Subject: New robot arm for our machine-tending and welding cells

Hello,

We build cells in which a robot loads lathes, moves parts between fixtures or carries a welding torch. We need our own floor-standing six-axis industrial robot arm for them, 600 a year. The control cabinet exists; it feeds six servo axes at 220 V.

The arm must carry 12 kg at its tool face, or 10 kg with the centre of mass 130 mm beyond it. Our cells are laid out for a reach of 1,521 mm from the first axis to the wrist centre. It should return to a point within ±0.1 mm. The waist has to turn at least ±140° and the wrist bend at least ±90°. For our cycle times we need 230°/s at the waist and elbow, 200°/s at the shoulder, 240°/s at the fourth and fifth axes and 480°/s at the last.

It bolts to our plinths: four M16 anchors on a 270 mm square, with locating edges 171 mm from the first axis at the front and both sides. Our grippers need a 62 mm face with a 15 mm recess 4 mm deep, seven M5 threads and a 4 mm dowel hole on a 52 mm circle, and eight M4 threads on a 56 mm circle. We also need compressed air and four tool signals near the elbow.

Coolant splashes everywhere and the cells are hosed down, so IP56 throughout. The arm should weigh no more than 190 kg. A fitter must be able to find each axis's zero again on site without a measuring machine.

The works cost, without cabinet, should stay under 7,500 dollars. The maker is an ordinary robot builder with machining, sheet metal, painting and assembly. Its suppliers cast, forge, mould, extrude, weld, print and cut most things, and it buys drives from catalogues.

Regards,
Cell engineering

The designer's answer:

**What 12 kg at full stretch asks of the joints**

I set the links first: J2 stands 155 mm ahead of J1, the upper arm is 614 mm, and the wrist centre lies 730 mm ahead of J3 and 182 mm above it. Stretched out, that gives 155 + 614 + √(730² + 182²) = 1,521 mm. The tool face is another 137 mm out.

With the arm level, the payload is 1.50 m from J2 and takes 12 × 9.81 × 1.50 = 177 N m. With the arm's own weight I estimate 497 N m at J2 and 194 N m at J3. The 10 kg load with its longer lever is easier on both, but it governs J5: 98.1 × (0.137 + 0.130) = 26 N m. J1 carries no weight about its axis, so speed and acceleration size it.

**One arm on one side, with no linkage**

A parallel linkage could keep the elbow motor down at the shoulder. That motor and its reducer weigh 7 kg, which costs J2 7 × 9.81 × 0.614 = 42 N m. J2 can afford that, and a linkage adds bearings and limits how far the elbow folds. I use six serial axes and no balancer.

The upper arm hangs on one side of the turret. A forked shoulder would need a second bearing seat bored in line; the J2 reducer's own bearings are rated for 2,150 N m of tilt, and even with the wrist bent sideways the payload tilts them by only 98.1 × 0.32 = 31 N m, and J1's peak torque by at most 925.

**Sizing the three large drives**

One arcminute of play at J1 moves the tool face 0.48 mm at 1.66 m. Ordinary planetary gearheads are cheaper but have several. J1 to J3 therefore get two-stage cycloidal reducers with built-in output bearings.

J2 has a 2 kW motor of 6.4 N m and 121:1. At 80% efficiency that is 620 N m, and I rate it at 615. A 1.5 kW motor would give 4.8 × 121 × 0.8 = 465 N m, and the large motor at 81:1 only 415; neither holds the arm. At 4,500 rpm J2 turns 223°/s.

J1 uses the same reducer size at 81:1 with the 1.5 kW motor, for 257°/s at 3,470 rpm. At 121:1 it would stop at 223°/s, short of the 230 asked. J3 has 1 kW and 105:1; its reducer limits it to 245 N m.

Twelve M10 screws on a 104 mm circle join J2 to the upper arm. At the peak of 1,840 N m each passes 2.9 kN; 40 kN of preload at a friction of 0.12 holds 4.8 kN.

**Cables round a solid waist**

A hollow J1 reducer would let the cables rise through the middle, but it costs more and pushes the motor aside onto another gear stage. The price aim decides for a solid reducer with its motor on the axis. The harness goes round it in a circular cable chain inside the base drum. The chain's U, of about R60, rolls by half of J1's angle: 80° for ±160°.

From the turret one 34.5 mm conduit climbs through the hollow upper arm and loops 590 mm across to the elbow. Air and an eight-pole tool socket come out on the elbow's side plate.

**A forearm with its motors on board**

Shafts nested in the forearm could drive the wrist from the elbow, but they need bevel gears and leave no room for leads. I put the motors near their joints. J4's sits in the elbow and J5's in the fork, each with a 1:1 toothed belt to a hollow strain wave unit. The wrist's leads pass through J4's. J6's motor sits in the wrist and drives its unit directly.

J4 is rated at 63 N m. Its bearing sees about 128 N m of tilt at rest with the payload, against 258 allowed. Acceleration adds to that, so its share must be worked out and the cabinet's ramps set to stay under 258. J5 is rated at 34 N m, which leaves 8 above the 26 for the wrist's own weight. J6's 16 N m holds 10 kg at 160 mm off its axis.

J5 also turns in a 70 × 86 × 8 mm bearing in the other cheek, on a hollow stub. J6's two leads pass through that stub. Led straight in, they would twist ±110° in a few centimetres. Instead a drum and a tray grip them, and they roll between the two in a U.

**Iron behind the elbow, aluminium beyond it**

J2's spare 118 N m equals less than 9 kg at the wrist centre. Elbow housing, forearm tube, fork, wrist body and four covers are therefore A356 aluminium. Base, turret and upper arm are ductile iron, which is cheap and stiff; of these only the upper arm loads J2, and its weight lies closer in than the forearm's.

All of these are sand cast. At 600 a year patterns are affordable, while metal dies for so many cored shapes would weigh on the price. Castings get 1.2° of draft and 3 mm of stock on most machined faces.

Motor cup, J4 hub, wrist cap and driven pulleys are turned from 6061 bar. Tool flange and stop pins are 42CrMo4 and the J5 stub is C45, also turned; the J4 cable tube is turned acetal. Panels, motor plates, bracket and turret cover are laser-cut steel, bent where needed, and the chain track is laser-cut acetal. The lead drum and tray are sintered nylon, which needs no mould for their undercut channels. Gaskets are die cut, except the fork's, whose webs of 1.5 mm beside the screws need a laser. The battery board is FR4.

**Stops, zeros and water**

J1 to J3 have polyurethane sleeves 3° past their range, on 24 mm pins seated 30 mm deep, so the bore takes the blow and not the screw. Every axis has a pair of 5 mm notches for a stepped gauge plate. Lip seals close the turning gaps of J1, J4 and J5's cable side; elsewhere the reducers' own seals must keep water out. O-rings and gaskets close the fixed joints. No cover encloses the J1 and J2 motors, and bare flanges would let water in to their shafts, so each has a 110 × 1.5 mm O-ring round its pilot. The ring lies in a 2.1 mm chamfer, which leaves it 2 × 0.293 × 2.1 = 1.23 mm and so squeezes it by 18%.

**Building and servicing it**

The turret is built with both its drives and lowered onto the base, then screwed from below. Upper arm, elbow, forearm tube and fork follow, elbow and fork with their drives already in. The chain goes in by the base's rear window with the turret in place. Behind the elbow's rear cover the wrist loom unplugs, so the J4 belt comes off with the wrist still mounted. A battery keeps the encoders' turn counts while their supply is off, so it is changed with the supply on. That alone would have a fitter open the base of a live arm, so the manual must have the cabinet's stop button pressed and the base's power plug pulled first; the encoders' 5 V comes by the other plug.

**Against the brief**

- Payload: to be tested. By calculation J2 holds 497 of its 615 N m, J3 194 of 245, and J5 26 plus the wrist's own weight, of 34. The arm's weights are estimates.
- Reach: met, 1,521 mm.
- Range: met, ±160° at the waist and ±110° at the wrist, against ±140° and ±90°.
- Speed: met by gearing, at 257, 223, 257, 272, 275 and 540°/s from J1 to J6, against 230, 200, 230, 240, 240 and 480.
- Repeatability: to be tested.
- IP56: to be tested; the orders for the J1 and J2 motors must name it.
- Mass: met, 172 kg of the 190 allowed.
- Plinth, tool face, 220 V, air and signals: met, with anchors on 270 mm, edges at 171, a 62 mm face drilled as asked, 220 V motors, a 6 mm air tube and eight poles for four signals.
- Zeros: a gauge, not drawn yet, finds each one; its accuracy is to be tested.
- Works cost: not costed; quotes must first be summed against 7,500 dollars. The solid J1 reducer, iron castings, sand patterns and shared motor and reducer sizes serve it.

Some weak spots stay open. Left to itself, the conduit's loop bends to about R80 at the ends of J3's range, tighter than the three diameters I want, and it stands out 370 mm from the middle plane. It needs a guide that holds R104, and the buyer must confirm the room. The J5 unit's M4 screws have only 7 mm of aluminium thread, and their ends leave 1 mm to the turning wrist; thread strength and the gap's tolerances must be worked out. A stop hit at full speed must be renewed and its reducer checked; its pin's strength in that blow is still to be calculated. J4 to J6 have software limits only, which the cabinet must be shown to keep. The fork's cable-side cheek is hard to feed, so the first castings are X-rayed there.

design.py (build123d, millimetres) builds the pieces and their assembly, and ends with product, the parts list, where each made piece names the folder of its shop programs. Its other words: bodies: what moves as one, the first standing still; joins: how the copies of a body hold; joints: a tree, each at 0 in the pose drawn; couples: gears, screws, belts and cables; cables: drawn only; order: each copy with the way it comes from, and how far; show: about six seconds of the product at work; stands: false if it is held, hung or bolted down; mounted: what a wall, door or bench holds; slings: cloth or cord fast to two bodies; yearly: how many are made in a year; spec: the ratings, loads, sizes and flows of such a product; drives: what moves each axis; tools: tool points with their payload; unit: two parts of one bought reducer or screw. Part 1 of 5:

FILE: design.py
"""Six-axis industrial robot arm: 12 kg payload, 1,521 mm to the wrist centre, floor mounted."""

import math
from collections import namedtuple
from functools import cache

from build123d import *


# ---------------------------------------------------------------- axes
SHOULDER_X, SHOULDER_Z = 155, 460  # J2 from the foot of J1
ARM_LENGTH = 614  # J2 to J3
ELBOW_RISE = 182  # J3 to the J4 line
FOREARM_LENGTH = 730  # J3 to the wrist centre
WRIST_LENGTH = 137  # wrist centre to the tool flange's face
LEAN = 12

# ---------------------------------------------------------------- foundry and threads
DRAFT = 1.2  # degrees
SLOPE = math.tan(math.radians(DRAFT))
STOCK = 3  # on each cast face that is machined
COVE = 3.5  # where cast walls meet
GASKET = 0.8  # as fitted
FACE_GROOVE = (2.381, 1.6)  # width and depth for an O-ring with a cord of 2
CORNER_SEAT = 1.4  # the chamfer that seats an O-ring at the root of a pilot, in cords
PITCH = {3: 0.5, 4: 0.7, 5: 0.8, 6: 1.0, 8: 1.25, 10: 1.5, 12: 1.75}  # ISO metric coarse
CLEARANCE = {3: 3.4, 4: 4.5, 5: 5.5, 6: 6.6, 8: 9, 10: 11}
CAP_HEAD = {3: (5.5, 2.5), 4: (7, 3), 5: (8.5, 4), 6: (10, 5), 8: (13, 6), 10: (16, 8)}  # ISO 4762: head, key
DOWEL_PRESS, DOWEL_SLIP = 0.02, 0.03  # a dowel's shank is so much over its reamed hole, and its free end so much under
NOTCH = 5  # an axis is at zero when a stepped gauge plate of this thickness enters the notches of both its links

# ---------------------------------------------------------------- end stops of J1 to J3
# A polyurethane sleeve on a steel pin, 3 degrees past the range. The pin's bored seat takes the blow; the screw only keeps the pin in.
STOP_D, STOP_HEIGHT, STOP_PIN, STOP_SEAT, STOP_HEAD = 44, 20, 24, 30, (34, 3)
STOP_SCREW, STOP_THREAD, STOP_SINK = 8, 13, 8.5

# ---------------------------------------------------------------- leads
CONDUIT = 34.5  # corrugated, nominal width 29
J3_LEAD, WRIST_LEAD, ENCODER_LEAD, BOND_WIRE, AIR_TUBE, DRAIN_TUBE = 8, 6.5, 5, 3, 6, 8
FLEX_LEAD, LEAD_GRIP = 5, 0.2  # J6's two leads across J5, rated for moving bends of five diameters; a channel that grips them is so much narrower

# ---------------------------------------------------------------- bought drive units
# Two-stage cycloidal reducer: z = 0 where the case's flange seats, +z toward the motor.
Cycloidal = namedtuple("Cycloidal", "od flange pilot pilot_length case_pcd case_screw out out_z out_proud out_pcd out_screw out_screws "
                                    "back gear_z crank_pcd motor_z hub seal cavity grease_r")
LARGE = Cycloidal(189, 22, 160, 12, 174, 8, 140, -52, 13, 104, 10, 12, 22, 11, 75, 60, 35, 52, 133, 73)
SMALL = Cycloidal(133, 18, 113, 10, 123, 5, 94, -42, 10, 70, 8, 9, 16, 7, 54, 46, 30, 47, 98, 47.5)
CASE_SCREWS = 16
# Hollow strain wave unit: z = 0 at the flange's input side, +z toward the output.
Hollow = namedtuple("Hollow", "od flange pcd screw body depth out_z length bore shaft out out_pcd out_screws in_d in_pcd")
J4_UNIT = Hollow(115, 9, 102, 4, 90, 27.5, 21, 55.5, 29, 35, 76, 57, 12, 42, 35.5)
J5_UNIT = Hollow(95, 8, 84, 4, 74, 25.5, 19, 51.5, 21, 26, 62, 46, 8, 34, 27.5)
UNIT_SCREWS = 12
# Cup strain wave unit of J6, likewise.
J6_OD, J6_FLANGE, J6_PCD, J6_BODY, J6_DEPTH, J6_OUT, J6_OUT_Z, J6_OUT_PCD = 79, 8, 71, 62, 13, 46, 30, 32
# AC servo motor with brake and encoder: z = 0 at the flange's face, the shaft toward -z.
# outlet: straight sockets on its side, or angled plugs on its side or on its end. corner: that of a square encoder cap; the others are round.
Servo = namedtuple("Servo", "frame length flange pilot pilot_length pcd screw shaft shaft_length key key_length rotor rotor_length encoder encoder_length "
                            "plug plug_height outlet corner", defaults=("side", 0))
J1_MOTOR = Servo(130, 189, 14, 110, 6, 145, 8, 22, 33, 6, 25, 64, 45, 74, 45, 28, 30)
J2_MOTOR = J1_MOTOR._replace(length=205, rotor_length=60, encoder=96, encoder_length=60, corner=10)
J3_MOTOR = Servo(80, 142, 8, 70, 3, 90, 6, 19, 26, 6, 16, 44, 55, 66, 26, 18, 15, "angled")
J4_MOTOR = Servo(60, 119, 7, 50, 3, 70, 4, 14, 30, 5, 20, 32, 42, 54, 22, 14, 12)
J5_MOTOR = J4_MOTOR._replace(length=100, rotor_length=24, plug_height=16, outlet="end")
J6_MOTOR = Servo(40, 110, 5, 30, 2.5, 46, 4, 8, 25, 2, 8, 21, 42, 38, 20, 10, 8, "angled")
# Belt stages of J4 and J5: HTD 5M, 1 to 1
BELT_PITCH, BELT_WIDTH, PULLEY_TEETH = 5, 9, 32
PULLEY_OD, PULLEY_BLANK = 49.8, 50.2  # the cutter tops the teeth
GROOVE_DEPTH, GROOVE_R, GROOVE_FLARE, GROOVE_TIP_R = 2.16, 1.56, 7, 0.48  # the standard groove: its root radius, degrees of flare to a flank, and the radius of its lips
TOOTH_HEIGHT, TOOTH_R, TOOTH_FILLET, BELT_LAND, BELT_BACK = 2.06, 1.49, 0.43, 0.57, 1.17  # land and back count from the pitch line
J4_CENTRES, J5_CENTRES = 60, 145
BELT_FROM_MOTOR = 22  # the motor's flange to the middle of the belt
PLATE_SIZE, PLATE_THICKNESS, PLATE_SLOTS, PLATE_TRAVEL = (62, 90), 4.76, (17, 37), 2.5

# ---------------------------------------------------------------- base
FOOT_HALF, FOOT_HEIGHT, PAD_REACH, PAD_WIDTH = 166, 22, 171, 80
ANCHOR_SQUARE, ANCHOR_HOLE = 270, 20
DRUM_R, DRUM_HEIGHT, DRUM_WALL, FLOOR = 164, 170, 14, FOOT_HEIGHT
BOX_X, BOX_HALF, BOX_HEIGHT, BOX_NECK = -278, 161, 152, 104
BOX_WINDOW = (276, 26, 130)  # width, sill, lintel
J1_SEAT_Z = 134
J1_OUT_Z = J1_SEAT_Z + LARGE.out_z
PEDESTAL_R, PEDESTAL_WEB, PILOT_DEPTH = 79, 18, 6
SEAL_D, SEAL_GROOVE, SEAL_SEAT_Z, SEAL_TRACK_Z = 312, 6.35, 165, 180.5  # lip seal between drum and turret
HARNESS = ((109.5, 12), (125, 15), (137.5, AIR_TUBE))  # encoder trunk, power trunk and air tube: radius in the drum, diameter
# A circular cable chain carries them, each in its own chamber, from a clamp on the floor to one under the turret. Its U rolls on an acetal track by half of J1's angle.
# The connector panel is its hatch: with the turret on, chain and harness go in and out there, and snap into both clamps.
CLAMP_ANGLE, LOOP_TURN = 45, 142  # from the rear toward -y
CHAIN_R, CHAIN_HEIGHT, CHAIN_WALL, CHAIN_DIVIDERS, CHAIN_LINKS = (101, 143), 24, 1.5, (116.5, 133.5), 12  # links to each run and to the U
TRACK_R, TRACK_ANGLES, TRACK_THICKNESS, TRACK_SCREW_R = (88, 141), (56, 256), 5, 95
CLAMP_R, CLAMP_RISE, CLAMP_SEAT, FLOOR_SEAT, ROOF_SEAT = 122, 19, 42, FLOOR - 2, 179
CLAMP_SCREWS, EARTH_STUD = [(-12, 0), (12, 0)], (-99, -13)
FOOT_EARTH = (-180, -147, FOOT_HEIGHT - 2)
J1_STOP = (-187, 0, 155)
J1_NOTCH_R, NOTCH_RIB = 158, (24, 167)  # root of both notches; width and reach of the rib that has the base's
DRAIN_AT, DRAIN_BORE, DRAIN_THREAD, SUMP = (-PEDESTAL_R, 0, J1_OUT_Z - PEDESTAL_WEB / 2), 7, 10, (24, 13)  # J1's grease leaves under the reducer
PANEL_SIZE, PANEL_Z, PANEL_THICKNESS = (308, 142), 76, 4.76
HATCH_SIZE, HATCH_WINDOW, HATCH_AT, HATCH_THICKNESS = (176, 66), (148, 40), (0, -24), 3.04
SOCKET_AT, SOCKET_FLANGE, SOCKET_CUTOUT, SOCKET_HOLES = ((-78, 32), (40, 32)), (113, 43), (86, 35), (103, 32)  # heavy-duty housing, size 16B
AIR_INLET_AT, DRAIN_OUTLET_AT, PANEL_EARTH_STUD = (120, 32), (114, -24), (-114, -30)

# ---------------------------------------------------------------- turret
DISC_R, DISC_Z, DISC_TOP, DECK_Z = 163, 174, 193, 188
CUP_FLANGE = 24  # flange of the J1 motor's cup
SHOULDER_R, J2_SEAT_Y, SHOULDER_FAR, WEB_HALF = 96, -34, 42, 13
J2_STOP_R, J2_STOP_ANGLES, J2_FACE_D = 118, (-97, 176), 254  # from upright, forward
DOG_HALF, DOG_X = 33, 168
J2_WEB_Z, J3_WEB_Z = 38, 24  # depth of the grease room behind each reducer's seat
LIFTING_EYE = (SHOULDER_X, 14, SHOULDER_Z + SHOULDER_R - 3.5)  # seat of an eye bolt DIN 580 M12, which comes out once the robot stands
HOOD_Y = (-84, -96, -138)  # inside and outside of its wall, edge of its roof
TURRET_CLIP, CONDUIT_CLIMB, TURRET_PAD = (27, -123, 223), 18, (96, -122, 203)
HARNESS_HOLE_X, HARNESS_HOLE = -124, (44, 60)
ENTRY_SIZE, ENTRY_SCREWS = (54, 90, 8), [(HARNESS_HOLE_X, -38), (HARNESS_HOLE_X, 38)]
ENTRY_HOLES = ((-112, -8), (HARNESS_HOLE_X, 14), (-138, -10))
DECK_EARTH_STUD = (-108, 88)
POSTS, POST_LENGTH = ((-100, 105), (-130, 58), (-48, -104)), 90
JUNCTION_AT, JUNCTION_SIZE, CONDUIT_GLAND_Z = (-105, -133), (84, 70, POST_LENGTH - 0.5), 237
GLAND_SIZES = {12: (15, 21), 16: (19, 23), 20: (25, 27), 25: (30, 30)}  # EN 62444 thread: across flats, height
GLANDS = {  # on the junction box: x, z, thread, cable
    "encoder trunk": (-100, 238, 20, HARNESS[0][1]), "power trunk": (-128, 258, 25, HARNESS[1][1]), "air": (-134, 226, 12, AIR_TUBE), "earth": (-134, 204, 12, 4),
    "J1 power": (-103, 207, 16, 10), "J2 power": (-78, 207, 16, 10), "J1 encoder": (-75, 231, 12, 7), "J2 encoder": (-76, 258, 12, 7)}
COVER_SHEET, COVER_BEND_R = 2.66, 3
COVER_Y, COVER_X, COVER_DROP = (-177, 140), (-176, -70, -38, 18, 44), 85
COVER_RAKE, COVER_NOTCH = 12, 26  # the rear wall leans in so far; the top is notched at its near rear corner

# ---------------------------------------------------------------- upper arm: z from J2 to J3
ARM_PARTING = 108  # distances from the robot's middle plane, toward -y
LOWER_HUB_R, LOWER_HUB = 93, (70, 116)
UPPER_HUB_R, UPPER_HUB = 73, (94, 136)
LOWER_WEB, UPPER_WEB, ARM_WALL, BEAM_INNER = 18, 14, 10, 95.5
BEAM = [  # z, rear, front, outer face, radius of the outer corners
    (4, -87, 87, 113.5, 4), (30, -90, 83, 119, 7), (60, -93, 69, 133, 14), (115, -96, 38, 157, 22), (177, -96, 12, 168, 24),
    (240, -96, 6, 172, 24), (365, -96, 6, 172, 24), (428, -94, 14, 169, 24), (490, -87, 30, 159, 24), (553, -77, 52, 143, 20), (606, -68, 66, 132, 12)]
LOWER_WINDOW = [(-70, -70, 68), (70, -70, 68), (70, 28, 60), (0, 150, 28), (-80, 150, 28), (-78, 55, 60)]
UPPER_WINDOW = [(-70, 470, 18), (6, 470, 14), (22, 552, 22), (-60, 570, 18)]
ARM_PADS, ARM_PAD_SIZE = ((-43, 200, 177), (-45, 330, 179)), (66, 22)  # x, z, face
ARM_CLIPS = ((-62, 120, 113), (-56, 495, 119))  # x, z, face
CLIP_BOSS_R = (13, 9)
# The upper clip stands on a bent bracket, which aims the conduit's loop out of the arm's plane and forward
BRACKET_SHEET, BRACKET_WIDTH, BRACKET_BEND_R, BRACKET_RISE, BRACKET_LEAN = 4.76, 18, 5, 30, 25
BRACKET_FOOT, BRACKET_LEG = 17, 12  # from the bend to each screw
J2_LUG, J3_LUG = (7, 110, 26, 44), (223, 83, 24, 32)  # they meet the stops: angle from upright, radius, depth, width
J2_NOTCH_X, J2_NOTCH_Z = 24, 97
J3_STOP_R, J3_STOP_ANGLES = 90, (35.5, 120.5)  # from upright, forward

# ---------------------------------------------------------------- elbow: origin on J3, x along the forearm
BARREL_R, J3_SEAT_Y, BARREL_END = 73, -68, 100
BARREL_BORE_R, SCREW_RIB_R = 63, 6  # bore and ribs are straight, so the drafted wall thickens toward the web that feeds it
ELBOW_HALF, ELBOW_WALL, ELBOW_REAR, NOSE_X = 66, 6, 20, 203
ELBOW = [  # x, underside, top, half width, radius below, radius above
    (14, 24, 248, 66, 20, 31), (55, 8, 248, 66, 22, 31), (85, 22, 248, 66, 28, 31), (110, 46, 248, 66, 34, 32), (150, 83, 248, 66, 44, 40),
    (178, 108, 247.5, 65.5, 58, 56), (194, 116.5, 247.5, 65.5, 63, 63), (212, 116.5, 247.5, 65.5, 63, 63)]
ELBOW_RIB, ELBOW_RIB_HALF = [(54, 3, 5), (160, 101, 60), (186, 160, 6), (168, 166, 6), (146, 112, 40), (42, 16, 5)], 60
J4_SEAT_X, J4_MOTOR_X, J4_LEDGE = 180, 107, 47
# The J4 unit's own bearing carries the forearm: 128 N m of tilt at rest with the payload, against 258 N m allowed in service and 1,500 N m static.
J4_SEAL, J4_NOTCH_R = (100, 120, 8), (63, 58.5)  # shaft seal in the nose; roots of the notches in nose and hub
# Behind the rear cover the wrist's loom plugs into a block on two lugs; unplugged there, it lets the J4 belt off
BLOCK_AT, BLOCK_SIZE, BLOCK_SCREWS, BLOCK_EAR = (44, 8, 216), (36, 24, 32), [(-27, 0), (27, 0)], 3
BLOCK_WAYS = {"J5 power": (9.5, -5.5), "J5 encoder": (9.5, 5.5), "J6 power": (-9.5, -5.5), "J6 encoder": (-9.5, 5.5), "earth": (0, 0)}
ELBOW_EARTH_STUD, PLATE_EARTH_STUD = (118, -57, 140), (-26, 27)
REAR_COVER, REAR_COVER_Z, REAR_OPENING = (130, 169, 43), 162.5, (104, 146)
J3_COVER_R, J3_COVER_HEIGHT, J3_COVER_PCD = 70.5, 28, 130
ELBOW_PADS, ELBOW_PAD_Z = (65, 133), 251
SIDE_PLATE_AT, SIDE_PLATE_SIZE, SIDE_PLATE_THICKNESS = (98, 165), 92, 4.76
SIDE_WINDOW = [(-34, -35, 10), (12, -35, 10), (12, -3, 4), (35, -3, 10), (35, 35, 10), (-34, 35, 10)]
CONDUIT_PORT, USER_SOCKET, AIR_OUTLET = (-12, -13), (21, 17), (-10, 25)

# ---------------------------------------------------------------- forearm
HUB_X, HUB_D, TUBE_X, TUBE_LENGTH = 205, 128, 220, 280
TUBE_OUTSIDE = [(64, 22, 40), (47, 90, 200), (39, 210, 150), (50, 262, 30)]  # radius, z, blend
TUBE_INSIDE = [(37, 12, 8), (41, 32, 30), (40, 90, 100), (32.5, 210, 100), (30.5, 262, 50)]
TUBE_SPIGOTS, SPIGOT_LENGTH = (84, 70), 3.5
TUBE_PCD, TUBE_FLANGES, TUBE_SCREWS = (108, 88), (18, 14), 8
SCALLOPS = ((48.5, 25, 76), (39.4, 19, 66))  # floor from the axis, width, length
# The fork's origin is the wrist centre.
FORK_HALF, FORK_REAR, NECK_X = 56, -198, TUBE_X + TUBE_LENGTH - FOREARM_LENGTH
BELT_SIDE, CABLE_SIDE, FORK_POCKET = 76, -60, 47.5  # seats of the covers; half height of the room under them
SLOT_HALF, SLOT_REAR, CHEEK_WALL = 42, -102, 6
SLOT_R = 35  # the slot's corners begin behind the wrist's sweep
J5_SEAT_Y, J5_MOTOR_Y = 57, 69
BELT_COVER_HEIGHT, CABLE_COVER_HEIGHT, FORK_SCREW_R = 29, 19, 51.2
FORK_PADS = [(-40, side * 48.5, FORK_HALF - 2.5) for side in (1, -1)]
FORK_BOSSES = [(9, 9, 44), (14, 12, 20)]  # under each of them: length, width, z of the underside; on the cable side it runs into the chilled cheek
J5_NOTCH_X = 53.5
# A hollow stub on the wrist turns in the cable side's cheek: first a shaft seal against a lip, then a bearing whose outer ring floats
STUB_D, STUB_SEAT_Y, STUB_LENGTH, STUB_BORE, STUB_PCD, STUB_HEADS = 68, -37, 22.5, 38, 60, 19
J5_SEAL, BEARING, CHEEK_LIP = (STUB_D, 82, 7), (70, 86, 8), (J5_UNIT.body, 1)  # bore, outside, width; the lip's bore and thickness
SEAL_PLAY = 0.5  # beside the shaft seals of J4 and J5, whose lips face the water outside
# The bush that holds the wrist's leads is pressed into the neck from the fork's side, against the tube's spigot
BUSH_D, BUSH_LENGTH, BUSH_PRESS, BUSH_WAY = 64, 10, 0.6, 18
BUSH_LEADS = ((-19, -7, WRIST_LEAD), (-19, 7, ENCODER_LEAD), (-9, 20, WRIST_LEAD), (2, 22, ENCODER_LEAD), (-9, -20, BOND_WIRE))  # y, z, diameter
# Two shelves under the cable cover carry the couplings of J6's leads, one over the other, their tray and the fork's earth lug
SHELF_X, SHELF_Y, SHELF_LENGTH, SHELF_SCREW_Z, SHELF_EDGE_Z = -130, -38, 68, 41, 32.5
# Pads join the shelves and the ledges of the J5 motor plate to the heavy neck, whose riser feeds them; they lie under the milled faces, and the bush passes between them
FEED_PADS = [(-156, SHELF_Y + 1, -19, -19, 36), (-166, J5_MOTOR_Y - 1, 57, 34, SHELF_EDGE_Z)]  # x of the end; y of the face, and of the back at the end and at the neck; z of the edge
COUPLING_X, TRAY_SCREW_X, FORK_EARTH_X = -133, -104, -148
COUPLING_SIZE, COUPLING_POST, LEAD_REACH = (32, 14, 10), 10, 12
# J6's leads roll with J5 and don't twist: gripped in the tray, they go round its nose, make a U, and wind on a drum on the stub, which grips them too
WIND_R, WRAP_R, TRAY_FLOOR, TRAY_WALL, TRAY_PLAY = 30, 38, 1.5, 2, 0.5  # the leads' middle on the drum and round the nose
ROLL_X, ROLL_END = -39, -68  # the U's centre as drawn, and at the end of J5's range
CHANNEL_R, CHANNEL_END, CHANNEL_SWEEP, DRUM_PCD, DRUM_HEADS = 17, -120, 150, 45, 5.5  # the drum's channel meets its rim at that angle

# ---------------------------------------------------------------- wrist: origin at the wrist centre
WRIST_HALF, WRIST_FRONT = 40, 84
WRIST_OUTLINE = [(-50, 41, 22), (22, 41, 60), (52, 50, 30), (88, 50, 0)]
CAP_D, CAP_LENGTH, CAP_SPIGOT, CAP_SCREWS = 100, 20, 68, (29, 34.5)
WRIST_ROOM = [(-44, 34, 16), (WRIST_FRONT - 16, 34, 6)]
J6_MOTOR_X, J6_SEAL = 68, 22
GENERATOR_SCREW, GENERATOR_END, GENERATOR_THREAD = (3, 10), 2, 9  # it holds the J6 wave generator against the shaft's end
J6_NOTCH_R = (42.5, 23.5)  # roots of the notches in the cap and in the flange's back
FLANGE_D, FLANGE_THICKNESS, FLANGE_RECESS, FLANGE_SPIGOT = 62, 13, (15, 4), (14, 4)
FLANGE_M5_PCD, FLANGE_M4_PCD = 52, 56
J6_SEAT_X = WRIST_LENGTH - FLANGE_THICKNESS - J6_OUT_Z

# ---------------------------------------------------------------- dowels that clock each flange: diameter, length, spot in the joint's frame
# Each is a diamond pin: its free end is relieved toward the pilot, and locates only round the axis.
Dowel = namedtuple("Dowel", "d length spot")
LARGE_OUT_DOWEL, SMALL_OUT_DOWEL = Dowel(8, 16, (LARGE.out_pcd / 2, 0)), Dowel(6, 12, (SMALL.out_pcd / 2, 0))
LARGE_CASE_DOWEL, SMALL_CASE_DOWEL = Dowel(8, 24, (LARGE.case_pcd / 2, 0)), Dowel(5, 16, (SMALL.case_pcd / 2, 0))
HUB_DOWEL, WRIST_DOWEL = Dowel(3, 8, (J4_UNIT.out_pcd / 2, 0)), Dowel(3, 6, (J5_UNIT.out_pcd / 2, 0))
TUBE_DOWELS = Dowel(5, 12, (-TUBE_PCD[0] / 2, 0)), Dowel(4, 10, (-TUBE_PCD[1] / 2, 0))
CAP_DOWEL, FLANGE_DOWEL = Dowel(4, 10, (0, -42)), Dowel(3, 8, (18, 7.5))
OUT_DOWEL = {LARGE: LARGE_OUT_DOWEL, SMALL: SMALL_OUT_DOWEL, J4_UNIT: HUB_DOWEL, J5_UNIT: WRIST_DOWEL}
CASE_DOWEL = {LARGE: LARGE_CASE_DOWEL, SMALL: SMALL_CASE_DOWEL}

# ---------------------------------------------------------------- O-rings of forearm and wrist, and under the flanges of the J1 and J2 motors
CORNER_RINGS = {"J4 case": (J4_UNIT.body, 1.5), "J5 case": (J5_UNIT.body, 1), "Stub": (STUB_D - 2, 1), "Cap": (CAP_SPIGOT, 1.5), "J6 case": (J6_BODY, 1),
                "Flange": (FLANGE_SPIGOT[0], 1), "Large motor": (J1_MOTOR.pilot, 1.5)}  # bore, cord
FACE_RINGS = {"J4 face": 67, "Hub": 91, "Neck": 75, "J5 face": 54}  # bore

# ---------------------------------------------------------------- frames of the drives, each in its own link
SIDE = Plane.XZ  # x forward, y up, normal toward -y
WAYS = {"+X": (1, 0, 0), "-X": (-1, 0, 0), "+Y": (0, 1, 0), "-Y": (0, -1, 0), "+Z": (0, 0, 1), "-Z": (0, 0, -1)}


def frame(origin, up, x="+X"):
    return Plane(origin, x_dir=WAYS[x], z_dir=WAYS[up])


J1 = frame((0, 0, J1_SEAT_Z), "+Z", "+Y")
J2 = frame((SHOULDER_X, J2_SEAT_Y, SHOULDER_Z), "+Y", "-X")
J2_ON_ARM = frame((0, J2_SEAT_Y, 0), "+Y")
J3_ON_ARM = frame((0, J3_SEAT_Y, ARM_LENGTH), "+Y")
J3 = Plane((0, J3_SEAT_Y, 0), x_dir=(1, 0, 1), z_dir=(0, 1, 0))
J4 = frame((J4_SEAT_X, 0, ELBOW_RISE), "+X", "+Z")
J4_PLATE = frame((J4_MOTOR_X, 0, ELBOW_RISE - J4_CENTRES), "+X", "+Z")
J5 = frame((0, J5_SEAT_Y, 0), "-Y")
J5_PLATE = frame((-J5_CENTRES, J5_MOTOR_Y, 0), "+Y", "-X")
J6 = frame((J6_SEAT_X, 0, 0), "+X", "-Y")
PANEL = frame((BOX_X, 0, PANEL_Z), "-X", "-Y")
REAR = frame((ELBOW_REAR, 0, REAR_COVER_Z), "-X", "-Y")
BARREL = frame((0, BARREL_END, 0), "+Y")
SIDE_PLATE = frame((SIDE_PLATE_AT[0], J3_SEAT_Y, SIDE_PLATE_AT[1]), "-Y")
BELT_SEAT, CABLE_SEAT = frame((0, BELT_SIDE, 0), "+Y"), frame((0, CABLE_SIDE, 0), "-Y")
NECK = frame((NECK_X, 0, 0), "-X", "+Z")
STUB = frame((0, STUB_SEAT_Y, 0), "-Y")
CAP = frame((WRIST_FRONT, 0, 0), "+X", "-Y")
SHELF = frame((0, SHELF_Y, 0), "-Y")
BLOCK = frame(BLOCK_AT, "-X", "-Y")
FLOOR_CLAMP = Plane(Rot(0, 0, CLAMP_ANGLE + 90) * Pos(0, CLAMP_R, FLOOR_SEAT))  # y outward
ROOF_CLAMP = Plane(Rot(0, 0, CLAMP_ANGLE + 90) * Pos(0, CLAMP_R, ROOF_SEAT) * Rot(0, 180, 0))


# ---------------------------------------------------------------- patterns
def polar(r, degrees):
    return r * math.cos(math.radians(degrees)), r * math.sin(math.radians(degrees))


def ring(pcd, count, start=0):
    return [polar(pcd / 2, start + 360 * k / count) for k in range(count)]


def corners(x, y):
    return [(x, y), (-x, y), (-x, -y), (x, -y)]


def on(plane, spots=((0, 0),), z=0):
    """Spots of a frame, at height z in it, as points of the piece."""
    return [plane.from_local_coords((x, y, z)) for x, y in spots]


def at(plane, z=0, spot=(0, 0)):
    return plane.from_local_coords((*spot, z))


def clock(r, degrees):
    """x and z of a point at that angle from upright, forward."""
    return polar(r, degrees)[::-1]


def case_ring(unit):
    return ring(unit.case_pcd, CASE_SCREWS, 180 / CASE_SCREWS)


def output_ring(unit):
    return ring(unit.out_pcd, unit.out_screws, 180 / unit.out_screws)


def motor_ring(motor):
    return ring(motor.pcd, 4, 45)


ANCHORS = corners(ANCHOR_SQUARE / 2, ANCHOR_SQUARE / 2)
PANEL_SCREWS = [(x, y) for x in (-147, -49, 49, 147) for y in (-63, 63)] + [(-147, 0), (147, 0)]
HATCH_SCREWS = [(40.5 * k, y) for k in range(-2, 3) for y in (-26.5, 26.5)]
REAR_SCREWS = [(x, y) for x in (-57.5, 57.5) for y in (-50, 0, 50)]
J3_COVER_SCREWS = ring(J3_COVER_PCD, 4, 22.5)
TURRET_PAD_SCREWS = [Vector(TURRET_PAD) + (x, 0, 0) for x in (-20, 20)]
SIDE_PLATE_SCREWS = corners(40, 40)
FORK_SCREWS = [(x, side * y) for x, y in ((-186.4, 44.4), (-122, FORK_SCREW_R), (-52, FORK_SCREW_R), polar(FORK_SCREW_R, 57)) for side in (1, -1)]
JUNCTION_SCREWS = [(-17, 75), (17, 75)]
STUB_SCREWS = ring(STUB_PCD, 6, 30)
DRUM_SCREWS = ring(DRUM_PCD, 3)
COUPLING_SCREW, TRAY_SCREWS = (COUPLING_X, SHELF_SCREW_Z), [(TRAY_SCREW_X, side * SHELF_SCREW_Z) for side in (-1, 1)]
TRACK_SCREWS = [polar(TRACK_SCREW_R, 180 + angle) for angle in (TRACK_ANGLES[0] + 10, sum(TRACK_ANGLES) / 2, TRACK_ANGLES[1] - 10)]
GREASE_INLET = {LARGE: (0, -LARGE.grease_r), SMALL: (0, SMALL.grease_r)}
J2_STOPS = [(SHOULDER_X + x, J2_SEAT_Y, SHOULDER_Z + z) for x, z in (clock(J2_STOP_R, a) for a in J2_STOP_ANGLES)]
J3_STOPS = [(x, J3_SEAT_Y, z) for x, z in (clock(J3_STOP_R, a) for a in J3_STOP_ANGLES)]

# ---------------------------------------------------------------- shapes
UP = (Align.CENTER, Align.CENTER, Align.MIN)
DOWN = (Align.CENTER, Align.CENTER, Align.MAX)


def blends(points):
    """Each corner (x, y) or (x, y, radius) of a closed outline as the start, middle and end of its arc."""
    out = []
    for before, point, after in zip(points[-1:] + points[:-1], points, points[1:] + points[:1]):
        p, r = Vector(*point[:2]), point[2] if len(point) > 2 else 0
        u, v = (Vector(*before[:2]) - p).normalized(), (Vector(*after[:2]) - p).normalized()
        half = math.radians(u.get_angle(v)) / 2
        out.append((p + u * r / math.tan(half), p + (u + v).normalized() * (r / math.sin(half) - r), p + v * r / math.tan(half)) if r else (p, p, p))
    return out


def rim(points):
    arcs, edges = blends(list(points)), []
    for (start, middle, end), (following, _, _) in zip(arcs, arcs[1:] + arcs[:1]):
        if (end - start).length > 1e-6:
            edges.append(Edge.make_three_point_arc(start, middle, end))
        if (following - end).length > 1e-6:
            edges.append(Edge.make_line(end, following))
    return Wire(edges)


def region(points, plane=Plane.XY):
    face = Face(rim(points))
    return plane * (face if face.normal_at().Z > 0 else -face)


def rectangle(x0, x1, y0, y1, r=0):
    return [(x0, y0, r), (x1, y0, r), (x1, y1, r), (x0, y1, r)]


def centred(width, height, r=0, x=0, y=0):
    return rectangle(x - width / 2, x + width / 2, y - height / 2, y + height / 2, r)


def both_sides(half):
    """An outline from its half above the x axis."""
    return [*half, *((x, -y, *r) for x, y, *r in half[::-1])]


def prism(points, plane, start, end):
    return Solid.extrude(region(points, plane.offset(start)), plane.z_dir * (end - start))


def inset(points, by):
    """The same outline, so much further in."""
    turn = math.copysign(1, sum(a[0] * b[1] - b[0] * a[1] for a, b in zip(points, points[1:] + points[:1])))
    out = []
    for before, point, after in zip(points[-1:] + points[:-1], points, points[1:] + points[:1]):
        p, r = Vector(*point[:2]), point[2] if len(point) > 2 else 0
        u, v = (p - Vector(*before[:2])).normalized(), (Vector(*after[:2]) - p).normalized()
        moved = p + Vector(-u.Y - v.Y, u.X + v.X) * turn * by / (1 + u.dot(v))
        out.append((moved.X, moved.Y, r and r - by * math.copysign(1, turn * u.cross(v).Z)))
    return out


def drawn(points, near, far=0, edge=0, plane=SIDE):
    """A shape as it leaves the sand: the outline lies in the parting, and tapers to both sides of it."""
    halves = []
    for depth, way in ((near, 1), (far, -1)):
        if depth:
            half = Solid.make_loft([plane * rim(points), plane.offset(way * depth) * rim(inset(points, depth * SLOPE))], ruled=True)
            end = half.faces().sort_by(Axis(plane.origin, plane.z_dir * way))[-1]
            halves.append(half.fillet(edge, end.edges()) if edge else half)
    return halves[0].fuse(*halves[1:]) if halves[1:] else halves[0]


def turned(profile, plane=Plane.XY):
    """A solid of revolution about the plane's z from corners (radius, z) or (radius, z, blend)."""
    return plane * Solid.revolve(region(profile, Plane.XZ), 360, Axis.Z)


def boss(x, y, r, near, far=0, edge=0, plane=SIDE):
    """A round shape with draft, along the pull."""
    back = [(0, -far), (r - far * SLOPE, -far, edge)] if far else [(0, 0)]
    front = [(r - near * SLOPE, near, edge), (0, near)] if near else [(0, 0)]
    return turned([*back, (r, 0), *front], plane.shift_origin(at(plane, 0, (x, y))))


def slab(x0, x1, z0, z1, reach=200):
    """Gives draft to the flat ends of a shape that lies in the parting."""
    return drawn(rectangle(x0, x1, z0, z1), reach, reach)


def spoke(origin, degrees):
    """A side view whose x runs out from a joint at that angle from upright."""
    x, z = clock(1, degrees)
    return Plane(origin, x_dir=(x, 0, z), z_dir=SIDE.z_dir)


def stop_ear(r, root):
    """The outline that carries a stop so far from its joint."""
    end = STOP_D / 2 + 1
    return [(root, -end - 10), (r + end, 3 - end, end - 1), (r + end, end - 3, end - 1), (root, end + 10)]


def between(rows, s):
    """The row at s, on curves that pass through the given rows and never overshoot them."""
    rates = [[(v - u) / (b[0] - a[0]) for u, v in zip(a, b)] for a, b in zip(rows, rows[1:])]
    slopes = [rates[0], *([2 * p * q / (p + q) if p * q > 0 else 0 for p, q in zip(a, b)] for a, b in zip(rates, rates[1:])), rates[-1]]
    k = max(i for i in range(len(rates)) if i == 0 or rows[i][0] <= s)
    h = rows[k + 1][0] - rows[k][0]
    t = (s - rows[k][0]) / h
    return [(1 + 2 * t) * (1 - t) ** 2 * a + t * (1 - t) ** 2 * h * p + t * t * (3 - 2 * t) * b + t * t * (t - 1) * h * q
            for a, b, p, q in zip(rows[k], rows[k + 1], slopes[k], slopes[k + 1])]


def section(plane, u0, u1, v0, v1, radii):
    """A rounded section whose sides u0 and u1 lean in from the parting, v = 0."""
    lean = 1.3 * SLOPE
    return plane * rim([(u1, 0), (u1 - lean * v1, v1, radii[0]), (u0 + lean * v1, v1, radii[1]),
                        (u0, 0), (u0 - lean * v0, v0, radii[2]), (u1 + lean * v0, v0, radii[3])])


def flowing(rows, outline, start, end, count):
    return Solid.make_loft([outline(*between(rows, start + (end - start) * k / (count - 1))) for k in range(count)])


# ---------------------------------------------------------------- machined features
# Flat, Bore, Pocket, Track and Sink stand on their finished floor and clear all above it to their height; holes start at their mouth.
Setup = namedtuple("Setup", "name up x zero cuts")
Flat = namedtuple("Flat", "what at size height")  # size: a diameter, or the two sides along the set-up's x and y
Bore = namedtuple("Bore", "what at d height cored lead", defaults=(0, 0))  # with a lead-in chamfer it is an H7 seat
Pocket = namedtuple("Pocket", "what at size r height")
Track = namedtuple("Track", "what at d width height")  # a ring of that middle diameter
Sink = namedtuple("Sink", "what points d height")
Drill = namedtuple("Drill", "what points d depth reamed", defaults=(False,))
Ream = namedtuple("Ream", "what points d depth")  # blind
Tap = namedtuple("Tap", "what points d depth through pitch runout", defaults=(False, 0, 2.5))  # runout: pitches of drilled hole under a blind thread
Casting = namedtuple("Casting", "body rooms mouths", defaults=((), ()))  # mouths open the rooms, and are their core prints


def pitch_of(tap):
    return tap.pitch or PITCH[tap.d]


def pilot_of(tap):
    """Diameter and depth of the hole under a thread."""
    return round(tap.d - pitch_of(tap) + 0.001, 1), tap.depth + (0 if tap.through else tap.runout * pitch_of(tap))


def drilled_for(ream):
    """Diameter and depth of the hole under a reamer."""
    return round(ream.d - 0.2, 1), ream.depth + 1


def chips(cut):
    """What one feature takes away, standing on the origin."""
    if isinstance(cut, Tap):
        pilot, depth = pilot_of(cut)
        point = depth + pilot / 2 * math.tan(math.radians(20))
        runout = [(0, -cut.depth)] if cut.through else [(pilot / 2, -cut.depth), (pilot / 2, -depth), (0, -point)]
        return turned([(0, 0), (cut.d / 2, 0), (cut.d / 2, -cut.depth), *runout])
    if isinstance(cut, Ream):
        pilot, depth = drilled_for(cut)
        return turned([(0, 0), (cut.d / 2, 0), (cut.d / 2, -cut.depth), (pilot / 2, -cut.depth), (pilot / 2, -depth), (0, -depth - pilot / 2 * math.tan(math.radians(20)))])
    if isinstance(cut, Drill):
        return turned(rectangle(0, cut.d / 2, -cut.depth, 0))
    if isinstance(cut, Bore) and cut.lead:
        r = cut.d / 2
        return turned([(0, 0), (r, 0), (r, cut.height - cut.lead), (r + cut.lead, cut.height), (0, cut.height)])
    if isinstance(cut, Track):
        return turned(rectangle((cut.d - cut.width) / 2, (cut.d + cut.width) / 2, 0, cut.height))
    if isinstance(cut, Pocket):
        return prism(centred(*cut.size, cut.r), Plane.XY, 0, cut.height)
    if isinstance(cut, Flat) and isinstance(cut.size, tuple):
        return prism(centred(*cut.size), Plane.XY, 0, cut.height)
    return turned(rectangle(0, (cut.size if isinstance(cut, Flat) else cut.d) / 2, 0, cut.height))


def machine(setups):
    """Cuts the features of these set-ups from the part that is being built."""
    for setup in setups:
        places = [(cut, point) for cut in setup.cuts for point in (cut.points if hasattr(cut, "points") else [cut.at])]
        add([frame(point, setup.up, setup.x) * chips(cut) for cut, point in places], mode=Mode.SUBTRACT, clean=False)


def pour(casting):
    """Starts the part that is being built from its raw casting."""
    add(casting.body, clean=False)
    for hollow in (*casting.rooms, *casting.mouths):
        add(hollow, mode=Mode.SUBTRACT, clean=False)


def corner_seat(name):
    return CORNER_SEAT * CORNER_RINGS[name][1]


def ring_groove(name, face):
    """The groove of an O-ring, in a face that looks along the plane's z."""
    return Track(f"groove of the {name} O-ring", at(face, -FACE_GROOVE[1]), FACE_RINGS[name] + 2, *FACE_GROOVE)


def dowel_hole(dowel, plane, z=0, free_end=False):
    return Ream("dowel hole", on(plane, [dowel.spot], z), dowel.d, dowel.length / 2 + (1 if free_end else 0))


def dowel_room(dowel, z):
    """The same hole in a face of a bought unit."""
    return Pos(*dowel.spot, z) * turned(rectangle(0, dowel.d / 2, -dowel.length / 2 - 1, dowel.length / 2 + 1))


def zero_notch(root, way, along, height, length=12):
    """From its round end at root, on the floor of the cut, it runs that way, which is along x or y of its set-up."""
    return Pocket("zero notch", Vector(root) + Vector(WAYS[way]) * length / 2, (length, NOTCH) if along == "x" else (NOTCH, length), NOTCH / 2, height)


def stop_seats(points, up, through=0):
    floors = [Vector(point) - Vector(WAYS[up]) * STOP_SEAT for point in points]
    return [*(Bore("seat of a stop pin", floor, STOP_PIN, STOP_SEAT, 0, 0.5) for floor in floors), Tap("stop screws", floors, STOP_SCREW, through or STOP_THREAD, bool(through))]


def case_seat(seat, unit, motor, web_z, thread_depth):
    """Pilot, dowel and screw ring of a cycloidal reducer's case. The input gear's way is bored with them, and is the datum for the motor's side."""
    beyond = unit.motor_z + STOCK + 1
    return [Bore("reducer pilot", at(seat, unit.pilot_length + 1), unit.pilot, unit.pilot_length + 1, unit.cavity, 1),
            Bore("way for the input gear, datum", at(seat, beyond), unit.hub + 5, beyond - web_z, 0, 0.5),
            dowel_hole(CASE_DOWEL[unit], seat),
            Tap("reducer screws", on(seat, case_ring(unit)), unit.case_screw, thread_depth)]


def motor_seat(seat, unit, motor, lead=0.5):
    """Pilot, shaft seal, screws and grease inlet on the motor's side of a cycloidal reducer."""
    floor, inlet = unit.motor_z - motor.pilot_length - 1, on(seat, [GREASE_INLET[unit]], unit.motor_z)
    return [Bore("motor pilot", at(seat, floor), motor.pilot, motor.pilot_length + 1, 0, lead),
            Bore("shaft seal seat", at(seat, floor - 7.5), unit.seal, 7.5, 0, 0.5),
            Tap("motor screws", on(seat, motor_ring(motor), unit.motor_z), motor.screw, 14),
            Tap("grease inlet", inlet, 8, 9, pitch=1),
            Drill("grease way", inlet, 5, unit.motor_z - unit.pilot_length)]


# ---------------------------------------------------------------- base
def base_casting():
    under = Plane.XY.offset(-STOCK)
    rear = BOX_X - STOCK - 3
    box = both_sides([(rear, BOX_HALF), (-212, BOX_HALF, 26), (-176, BOX_NECK, 26), (-90, BOX_NECK)])
    box_room = both_sides([(BOX_X + 18, BOX_HALF - DRUM_WALL, 6), (-220, BOX_HALF - DRUM_WALL, 14), (-184, BOX_NECK - DRUM_WALL, 38), (-100, BOX_NECK - DRUM_WALL)])
    inner_r, top = DRUM_R - DRUM_WALL, J1_OUT_Z + PILOT_DEPTH + STOCK
    with BuildPart() as body:
        add(boss(0, 0, DRUM_R, DRUM_HEIGHT + STOCK, edge=2, plane=under))
        add(drawn(box, BOX_HEIGHT + STOCK, edge=5, plane=under))
        fillet(body.edges(Select.NEW), COVE)
        add(drawn(rectangle(rear + 1, FOOT_HALF, -FOOT_HALF, FOOT_HALF, 10), FOOT_HEIGHT + STOCK, edge=3, plane=under))
        add(drawn(rectangle(0, PAD_REACH + STOCK, -PAD_WIDTH / 2, PAD_WIDTH / 2, 3), FOOT_HEIGHT + 1, plane=under))
        add(drawn(centred(PAD_WIDTH, 2 * (PAD_REACH + STOCK), 3), FOOT_HEIGHT + 1, plane=under))
        add(drawn(rectangle(J1_STOP[0] - 26, -150, -26, 26, 25), J1_STOP[2] + 2 * STOCK, plane=under))
        add(drawn(rectangle(-NOTCH_RIB[0] / 2, NOTCH_RIB[0] / 2, DRUM_R - DRUM_WALL, NOTCH_RIB[1], 6), DRUM_HEIGHT + STOCK, edge=2, plane=under))
    well = turned([(0, J1_OUT_Z + STOCK), (LARGE.out / 2 - STOCK, J1_OUT_Z + STOCK), (LARGE.out / 2 - STOCK, top), (PEDESTAL_R, top), (PEDESTAL_R, FLOOR, 8),
                   (inner_r - FLOOR * SLOPE, FLOOR, 8), (inner_r - (DRUM_HEIGHT + 30) * SLOPE, DRUM_HEIGHT + 30), (0, DRUM_HEIGHT + 30)])
    window = prism(rectangle(-BOX_WINDOW[0] / 2, BOX_WINDOW[0] / 2, *BOX_WINDOW[1:], 10), Plane.YZ, BOX_X - 12, BOX_X + 24)
    screw_room = boss(0, 0, 69, J1_OUT_Z - PEDESTAL_WEB, 30, 3, under)
    room = prism(box_room, Plane.XY, FLOOR, BOX_HEIGHT - DRUM_WALL)
    under_stop = Pos(J1_STOP) * turned([(0, 0), (28, 0), (22, -STOP_SEAT - STOP_THREAD, 6), (0, -STOP_SEAT - STOP_THREAD)])
    return Casting(body.part, [room.fillet(COVE, room.edges().filter_by(Plane.XY)) - under_stop, window], [well, screw_room])

BASE_SETUPS = [
    Setup("underside", "-Z", "+X", (0, 0, 0), [
        Flat("mounting face", (-55, 0, 0), (480, 370), STOCK),
        Pocket("front locating pad", (PAD_REACH + 8, 0, FOOT_HEIGHT), (16, PAD_WIDTH + 30), 8, FOOT_HEIGHT),
        *(Pocket("side locating pad", (0, s * (PAD_REACH + 8), FOOT_HEIGHT), (PAD_WIDTH + 30, 16), 8, FOOT_HEIGHT) for s in (1, -1))]),
    Setup("room under the pedestal", "-Z", "+X", (0, 0, 0), [
        Bore("seat of the J1 output screws", (0, 0, J1_OUT_Z - PEDESTAL_WEB), 126, STOCK + 1)]),
    Setup("top", "+Z", "+X", (0, 0, 0), [
        Bore("rim of the pedestal", (0, 0, J1_OUT_Z + PILOT_DEPTH), 2 * PEDESTAL_R + 4, STOCK, LARGE.out - 2 * STOCK),
        Bore("J1 output pilot", (0, 0, J1_OUT_Z), LARGE.out, PILOT_DEPTH, 0, 1),
        Track("groove of the J1 seal", (0, 0, SEAL_SEAT_Z), SEAL_D - SEAL_GROOVE, SEAL_GROOVE, DRUM_HEIGHT - SEAL_SEAT_Z),
        zero_notch((0, J1_NOTCH_R, DRUM_HEIGHT - 10), "+Y", "y", 10),
        Sink("seat of the harness clamp", on(FLOOR_CLAMP), CLAMP_SEAT, STOCK),
        Pocket("bare seat of the earth lug", (EARTH_STUD[0], 0, FLOOR_SEAT), (22, 40), 8, STOCK),
        Tap("harness clamp and earth lug", [*on(FLOOR_CLAMP, CLAMP_SCREWS), (*EARTH_STUD, FLOOR_SEAT)], 5, 10),
        Tap("chain track", on(Plane.XY, TRACK_SCREWS, FLOOR), 5, 10),
        Drill("J1 output screws", on(J1, output_ring(LARGE), LARGE.out_z), CLEARANCE[10], PEDESTAL_WEB),
        dowel_hole(LARGE_OUT_DOWEL, J1, LARGE.out_z),
        Bore("grease sump", (0, 0, J1_OUT_Z - SUMP[1]), *SUMP),
        Pocket("J1 stop seat", Vector(J1_STOP) - (4, 0, 0), (STOP_D + 13, STOP_D + 26), 8, STOCK),
        *stop_seats([J1_STOP], "+Z", STOP_THREAD)]),
    Setup("foot", "+Z", "+X", (0, 0, 0), [
        Sink("anchor washers", on(Plane.XY, ANCHORS, FOOT_HEIGHT - 1.5), 36, 2),
        Sink("bare seat of the works' earth", [FOOT_EARTH], 22, STOCK),
        Tap("works' earth", [FOOT_EARTH], 8, 11)]),
    Setup("anchor holes", "-Z", "+X", (0, 0, 0), [
        Drill("anchor holes", on(Plane.XY, ANCHORS), ANCHOR_HOLE, FOOT_HEIGHT)]),
    Setup("rear", "-X", "+Y", at(PANEL), [
        Flat("face of the connector panel", at(PANEL), (340, 170), 7),
        Tap("panel screws", on(PANEL, PANEL_SCREWS), 5, 10)])]
DRAIN_SETUP = Setup("drain, through the rear window", "-X", "+Y", DRAIN_AT, [
    Tap("drain fitting", [DRAIN_AT], DRAIN_THREAD, 9, pitch=1),
    Drill("grease drain", [DRAIN_AT], DRAIN_BORE, PEDESTAL_R - SUMP[0] / 4)])


def make_base():
    with BuildPart() as base:
        pour(base_casting())
        machine([*BASE_SETUPS, DRAIN_SETUP])
    return base.part


# ---------------------------------------------------------------- turret
HOOD_WALL = [(-28, 186), (-28, 292, 12), (80, 338), (97, 338), (97, 186)]
HOOD_ROOF = [(-30, 280, 5), (-30, 294, 5), (80, 341, 30), (116, 338, 5), (116, 324, 5), (82, 326, 30)]
TURRET_WEB = [(90, 186), (158, 186), (161, 266), (236, 432), (76, 420), (90, 330)]
FRONT_FLANGE = [(152, 186), (166, 186), (170, 228, 120), (245, 432), (226, 432), (154, 268, 150)]
REAR_FLANGE = [(83, 186), (99, 186), (97, 330), (86, 422), (70, 422), (81, 330)]
TURRET_RIBS = ([(90, 352), (90, 336), (162, 262), (162, 278)], [(90, 296), (90, 283), (158, 226), (158, 239)])
RIB_ENDS = [(80, -90), (168, -30), (168, 38), (80, 90)]
FLARE = [(-120, 186), (-104, 232, 120), (-32, 338, 60), (-32, 430), (40, 430), (40, 338, 60), (104, 232, 120), (120, 186)]


def turret_frame():
    """Disc and shoulder, and the upright between them: an H section with ribs."""
    flare = prism(FLARE, Plane.YZ, 40, 260)
    rib_ends = prism(RIB_ENDS, Plane.XY, 180, 400)
    with BuildPart() as upright:
        add(drawn(TURRET_WEB, WEB_HALF, WEB_HALF))
        add(drawn(FRONT_FLANGE, 32, 40, edge=3))
        add(drawn(REAR_FLANGE, 125, 125) & flare)
        for rib in TURRET_RIBS:
            add(drawn(rib, 85, 85) & rib_ends & flare)
        add(boss(SHOULDER_X, SHOULDER_Z, SHOULDER_R, STOCK - J2_SEAT_Y, SHOULDER_FAR, 3))
        add(turned(rectangle(0, DISC_R, DISC_Z - 5, DISC_TOP + 5)) & slab(-200, 200, DISC_Z, DISC_TOP))
        fillet(upright.faces().filter_by(SIDE).filter_by_position(Axis.Y, -WEB_HALF - 1, WEB_HALF + 1).edges(), COVE)
    return upright.part


def turret_casting():
    with BuildPart() as body:
        # hood over the conduit, with the pads on its wall
        add(drawn(HOOD_WALL, -HOOD_Y[1]))
        add(drawn(HOOD_ROOF, -HOOD_Y[2], edge=3.5))
        add(boss(TURRET_CLIP[0], TURRET_CLIP[2], 13, STOCK - TURRET_CLIP[1]))
        add(drawn(rectangle(TURRET_PAD[0] - 34, TURRET_PAD[0] + 34, DISC_Z + 6, TURRET_PAD[2] + 15, 12), 1.5 - TURRET_PAD[1]))
        add(prism(rectangle(-60, 88, 170, 360), SIDE, -1, -HOOD_Y[0]), mode=Mode.SUBTRACT)  # bay of the J1 motor
        add(turret_frame())
        # boss for the J1 drive
        add(turned(rectangle(0, LARGE.od / 2 + 3, J1_SEAT_Z, DISC_Z + 8)) & slab(-200, 200, J1_SEAT_Z + CUP_FLANGE - STOCK - 2, 220))
        # ears for the J2 stops, and the cup round the J2 motor
        for angle in J2_STOP_ANGLES:
            add(drawn(stop_ear(J2_STOP_R, 70), STOCK - J2_SEAT_Y, 18, plane=spoke((SHOULDER_X, 0, SHOULDER_Z), angle)))
        add(drawn([(160, 324), (180, 324), (204, 380), (170, 380)], 31))
        add(turned([(0, LARGE.motor_z + STOCK), (88.5, LARGE.motor_z + STOCK), (89.5, 90), (0, 90)], J2), mode=Mode.SUBTRACT)
        # J1 stop dog, and the tab above it
        add(drawn([(DOG_X, 161, 3), (187, 161, 3), (187, 285), (172, 285), (158, 250), (158, 186), (DOG_X, 186)], DOG_HALF, DOG_HALF, 2))
        add(drawn(rectangle(180, 208, 226, 238, 3), 7, 7, 2))
        # pads for the zero notches of J1 and J2
        add(drawn(rectangle(-9, 9, DISC_Z + 4, DISC_TOP - 4, 2), 0, 15, plane=SIDE.offset(13 - DISC_R)))
        add(drawn(centred(18, 20, 2, SHOULDER_X + J2_NOTCH_X, SHOULDER_Z + J2_NOTCH_Z - 2), STOCK - J2_SEAT_Y))
    j1_way = turned(rectangle(0, LARGE.pilot / 2 - STOCK, 110, 230)) & slab(-200, 200, 118, 216)
    j2_room = turned([(0, -30), (LARGE.cavity / 2 + 4, -30), (LARGE.cavity / 2 + 5.5, J2_WEB_Z, 5), (0, J2_WEB_Z)], J2)
    return Casting(body.part, [], [j1_way, j2_room])


TURRET_SETUPS = [
    Setup("shoulder, reducer side", "-Y", "+X", at(J2), [
        Flat("J2 reducer face", at(J2), J2_FACE_D, STOCK + 1),
        *(Bore("face of a stop", stop, STOP_D + 14, STOCK + 1) for stop in J2_STOPS),
        *case_seat(J2, LARGE, J2_MOTOR, J2_WEB_Z, 16),
        *stop_seats(J2_STOPS, "-Y"),
        zero_notch(at(J2, 10, (-J2_NOTCH_X, J2_NOTCH_Z)), "+Z", "y", 10),
        Sink("accessory seats", TURRET_PAD_SCREWS, 15.875, 2),
        Tap("accessory screws", TURRET_PAD_SCREWS, 8, 14),
        Sink("seat of the conduit clip", [TURRET_CLIP], 26, STOCK),
        Tap("conduit clip", [TURRET_CLIP], 6, 12)]),
    Setup("shoulder, motor side", "+Y", "+X", at(J2, LARGE.motor_z), [
        Bore("J2 motor face", at(J2, LARGE.motor_z), 176, STOCK + 1),
        *motor_seat(J2, LARGE, J2_MOTOR, corner_seat("Large motor"))]),
    Setup("underside", "-Z", "+X", at(J1, CUP_FLANGE), [
        Flat("face of the J1 motor cup", at(J1, CUP_FLANGE), LARGE.od + 16, STOCK + 2),
        Bore("pilot of the J1 motor cup", at(J1, LARGE.motor_z + 1), LARGE.pilot, LARGE.motor_z + 1 - CUP_FLANGE, LARGE.pilot - 2 * STOCK, 1),
        Tap("J1 reducer screws", on(J1, case_ring(LARGE), CUP_FLANGE), 8, 16),
        Track("track of the J1 seal", (0, 0, SEAL_TRACK_Z), SEAL_D - 3, 9.525, SEAL_TRACK_Z - DISC_Z),
        dowel_hole(LARGE_CASE_DOWEL, J1, CUP_FLANGE, free_end=True),
        zero_notch((0, J1_NOTCH_R, DISC_TOP - 2), "+Y", "y", DISC_TOP - DISC_Z - 4),
        Sink("seat of the harness clamp", on(ROOF_CLAMP), CLAMP_SEAT, ROOF_SEAT - DISC_Z),
        Tap("harness clamp", on(ROOF_CLAMP, CLAMP_SCREWS), 5, DISC_TOP - ROOF_SEAT, True),
        Pocket("harness hole", (HARNESS_HOLE_X, 0, DISC_TOP + 1), HARNESS_HOLE, 20, DISC_TOP + 1 - DISC_Z)]),
    Setup("deck", "+Z", "+X", (0, 0, DECK_Z + 160), [
        Flat("deck under the cover", (-104, 0, DECK_Z), (136, 340), DISC_TOP - DECK_Z),
        Sink("seat of the lifting eye", [LIFTING_EYE], 32, STOCK + 1),
        Tap("lifting eye", [LIFTING_EYE], 12, 24),
        Tap("cover posts", on(Plane.XY, POSTS, DECK_Z), 6, DECK_Z - DISC_Z, True),
        Tap("cable entry and earth lug", on(Plane.XY, [*ENTRY_SCREWS, DECK_EARTH_STUD], DECK_Z), 5, DECK_Z - DISC_Z, True),
        Tap("junction box", [(JUNCTION_AT[0] + x, JUNCTION_AT[1] + y, DECK_Z) for x, y in JUNCTION_SCREWS], 5, DECK_Z - DISC_Z, True)])]


def make_turret():
    with BuildPart() as turret:
        pour(turret_casting())
        machine(TURRET_SETUPS)
    return turret.part


# ---------------------------------------------------------------- upper arm
ARM = SIDE.offset(ARM_PARTING)
LOWER_OUT, UPPER_OUT = -J2_SEAT_Y - LARGE.out_z, -J3_SEAT_Y - SMALL.out_z  # the reducers' output faces
ARM_CLIP_SEATS = [(x, -face, z) for x, z, face in ARM_CLIPS]


def beam_section(z, rear, front, outer, r):
    return section(frame((0, -ARM_PARTING, z), "-Z"), rear, front, BEAM_INNER - ARM_PARTING, outer - ARM_PARTING, (r, r, 11, 11))


def beam_hollow(z, rear, front, outer, r):
    rear, front, inner, outer, r = rear + ARM_WALL, front - ARM_WALL, BEAM_INNER + ARM_WALL, outer - 1.1 * ARM_WALL, r - ARM_WALL
    return frame((0, 0, z), "-Z") * rim([(rear, inner, 4), (front, inner, 4), (front, outer, r), (rear, outer, r)])


def upper_arm_casting():
    with BuildPart() as body:
        add(flowing(BEAM, beam_section, BEAM[0][0], BEAM[-1][0], 22))
        add(boss(0, 0, LOWER_HUB_R, LOWER_HUB[1] - ARM_PARTING, ARM_PARTING - LOWER_HUB[0], 4, ARM))
        add(boss(0, ARM_LENGTH, UPPER_HUB_R, UPPER_HUB[1] - ARM_PARTING, ARM_PARTING - UPPER_HUB[0], 7, ARM))
        for x, z, face in ARM_PADS:
            add(drawn(centred(*ARM_PAD_SIZE, 8, x, z), face + STOCK - ARM_PARTING - 40, plane=ARM.offset(40)))
        # lugs that meet the stops
        angle, r, depth, width = J2_LUG
        add(drawn(centred(depth, width, 6, r), 0, ARM_PARTING + J2_SEAT_Y - 5, 2, spoke(ARM.origin, angle)))
        add(drawn(rectangle(LOWER_HUB_R - 10, r, 2.5 - width / 2, width / 2 - 2.5), 0, ARM_PARTING - LOWER_HUB[0] - 5, plane=spoke(ARM.origin, angle)))
        angle, r, depth, width = J3_LUG
        add(drawn(centred(depth, width, 6, r), 0, ARM_PARTING + J3_SEAT_Y - 4, 2, spoke(at(ARM, 0, (0, ARM_LENGTH)), angle)))
        # recesses for the reducers' outputs, and for the screws of J3
        add(boss(0, 0, LARGE.out / 2 - STOCK, LOWER_OUT - STOCK - 60, plane=SIDE.offset(60)), mode=Mode.SUBTRACT)
        add(boss(0, ARM_LENGTH, SMALL.out / 2 - STOCK, UPPER_OUT - STOCK - 85, plane=SIDE.offset(85)), mode=Mode.SUBTRACT)
        add(boss(0, ARM_LENGTH, 47, 0, 150 - UPPER_OUT - UPPER_WEB - STOCK, 2, SIDE.offset(150)), mode=Mode.SUBTRACT)
    clips = [boss(x, z, r, face + STOCK - 100, plane=SIDE.offset(100)) for (x, z, face), r in zip(ARM_CLIPS, CLIP_BOSS_R)]
    room = flowing(BEAM, beam_hollow, 124, 540, 14)
    floor = LOWER_OUT + LOWER_WEB + STOCK
    lower = drawn(LOWER_WINDOW, 185 - floor, plane=SIDE.offset(floor))
    upper = drawn(UPPER_WINDOW, 80, plane=SIDE.offset(114))
    return Casting(body.part, [room.cut(*clips)], [lower - clips[0], upper - clips[1]])
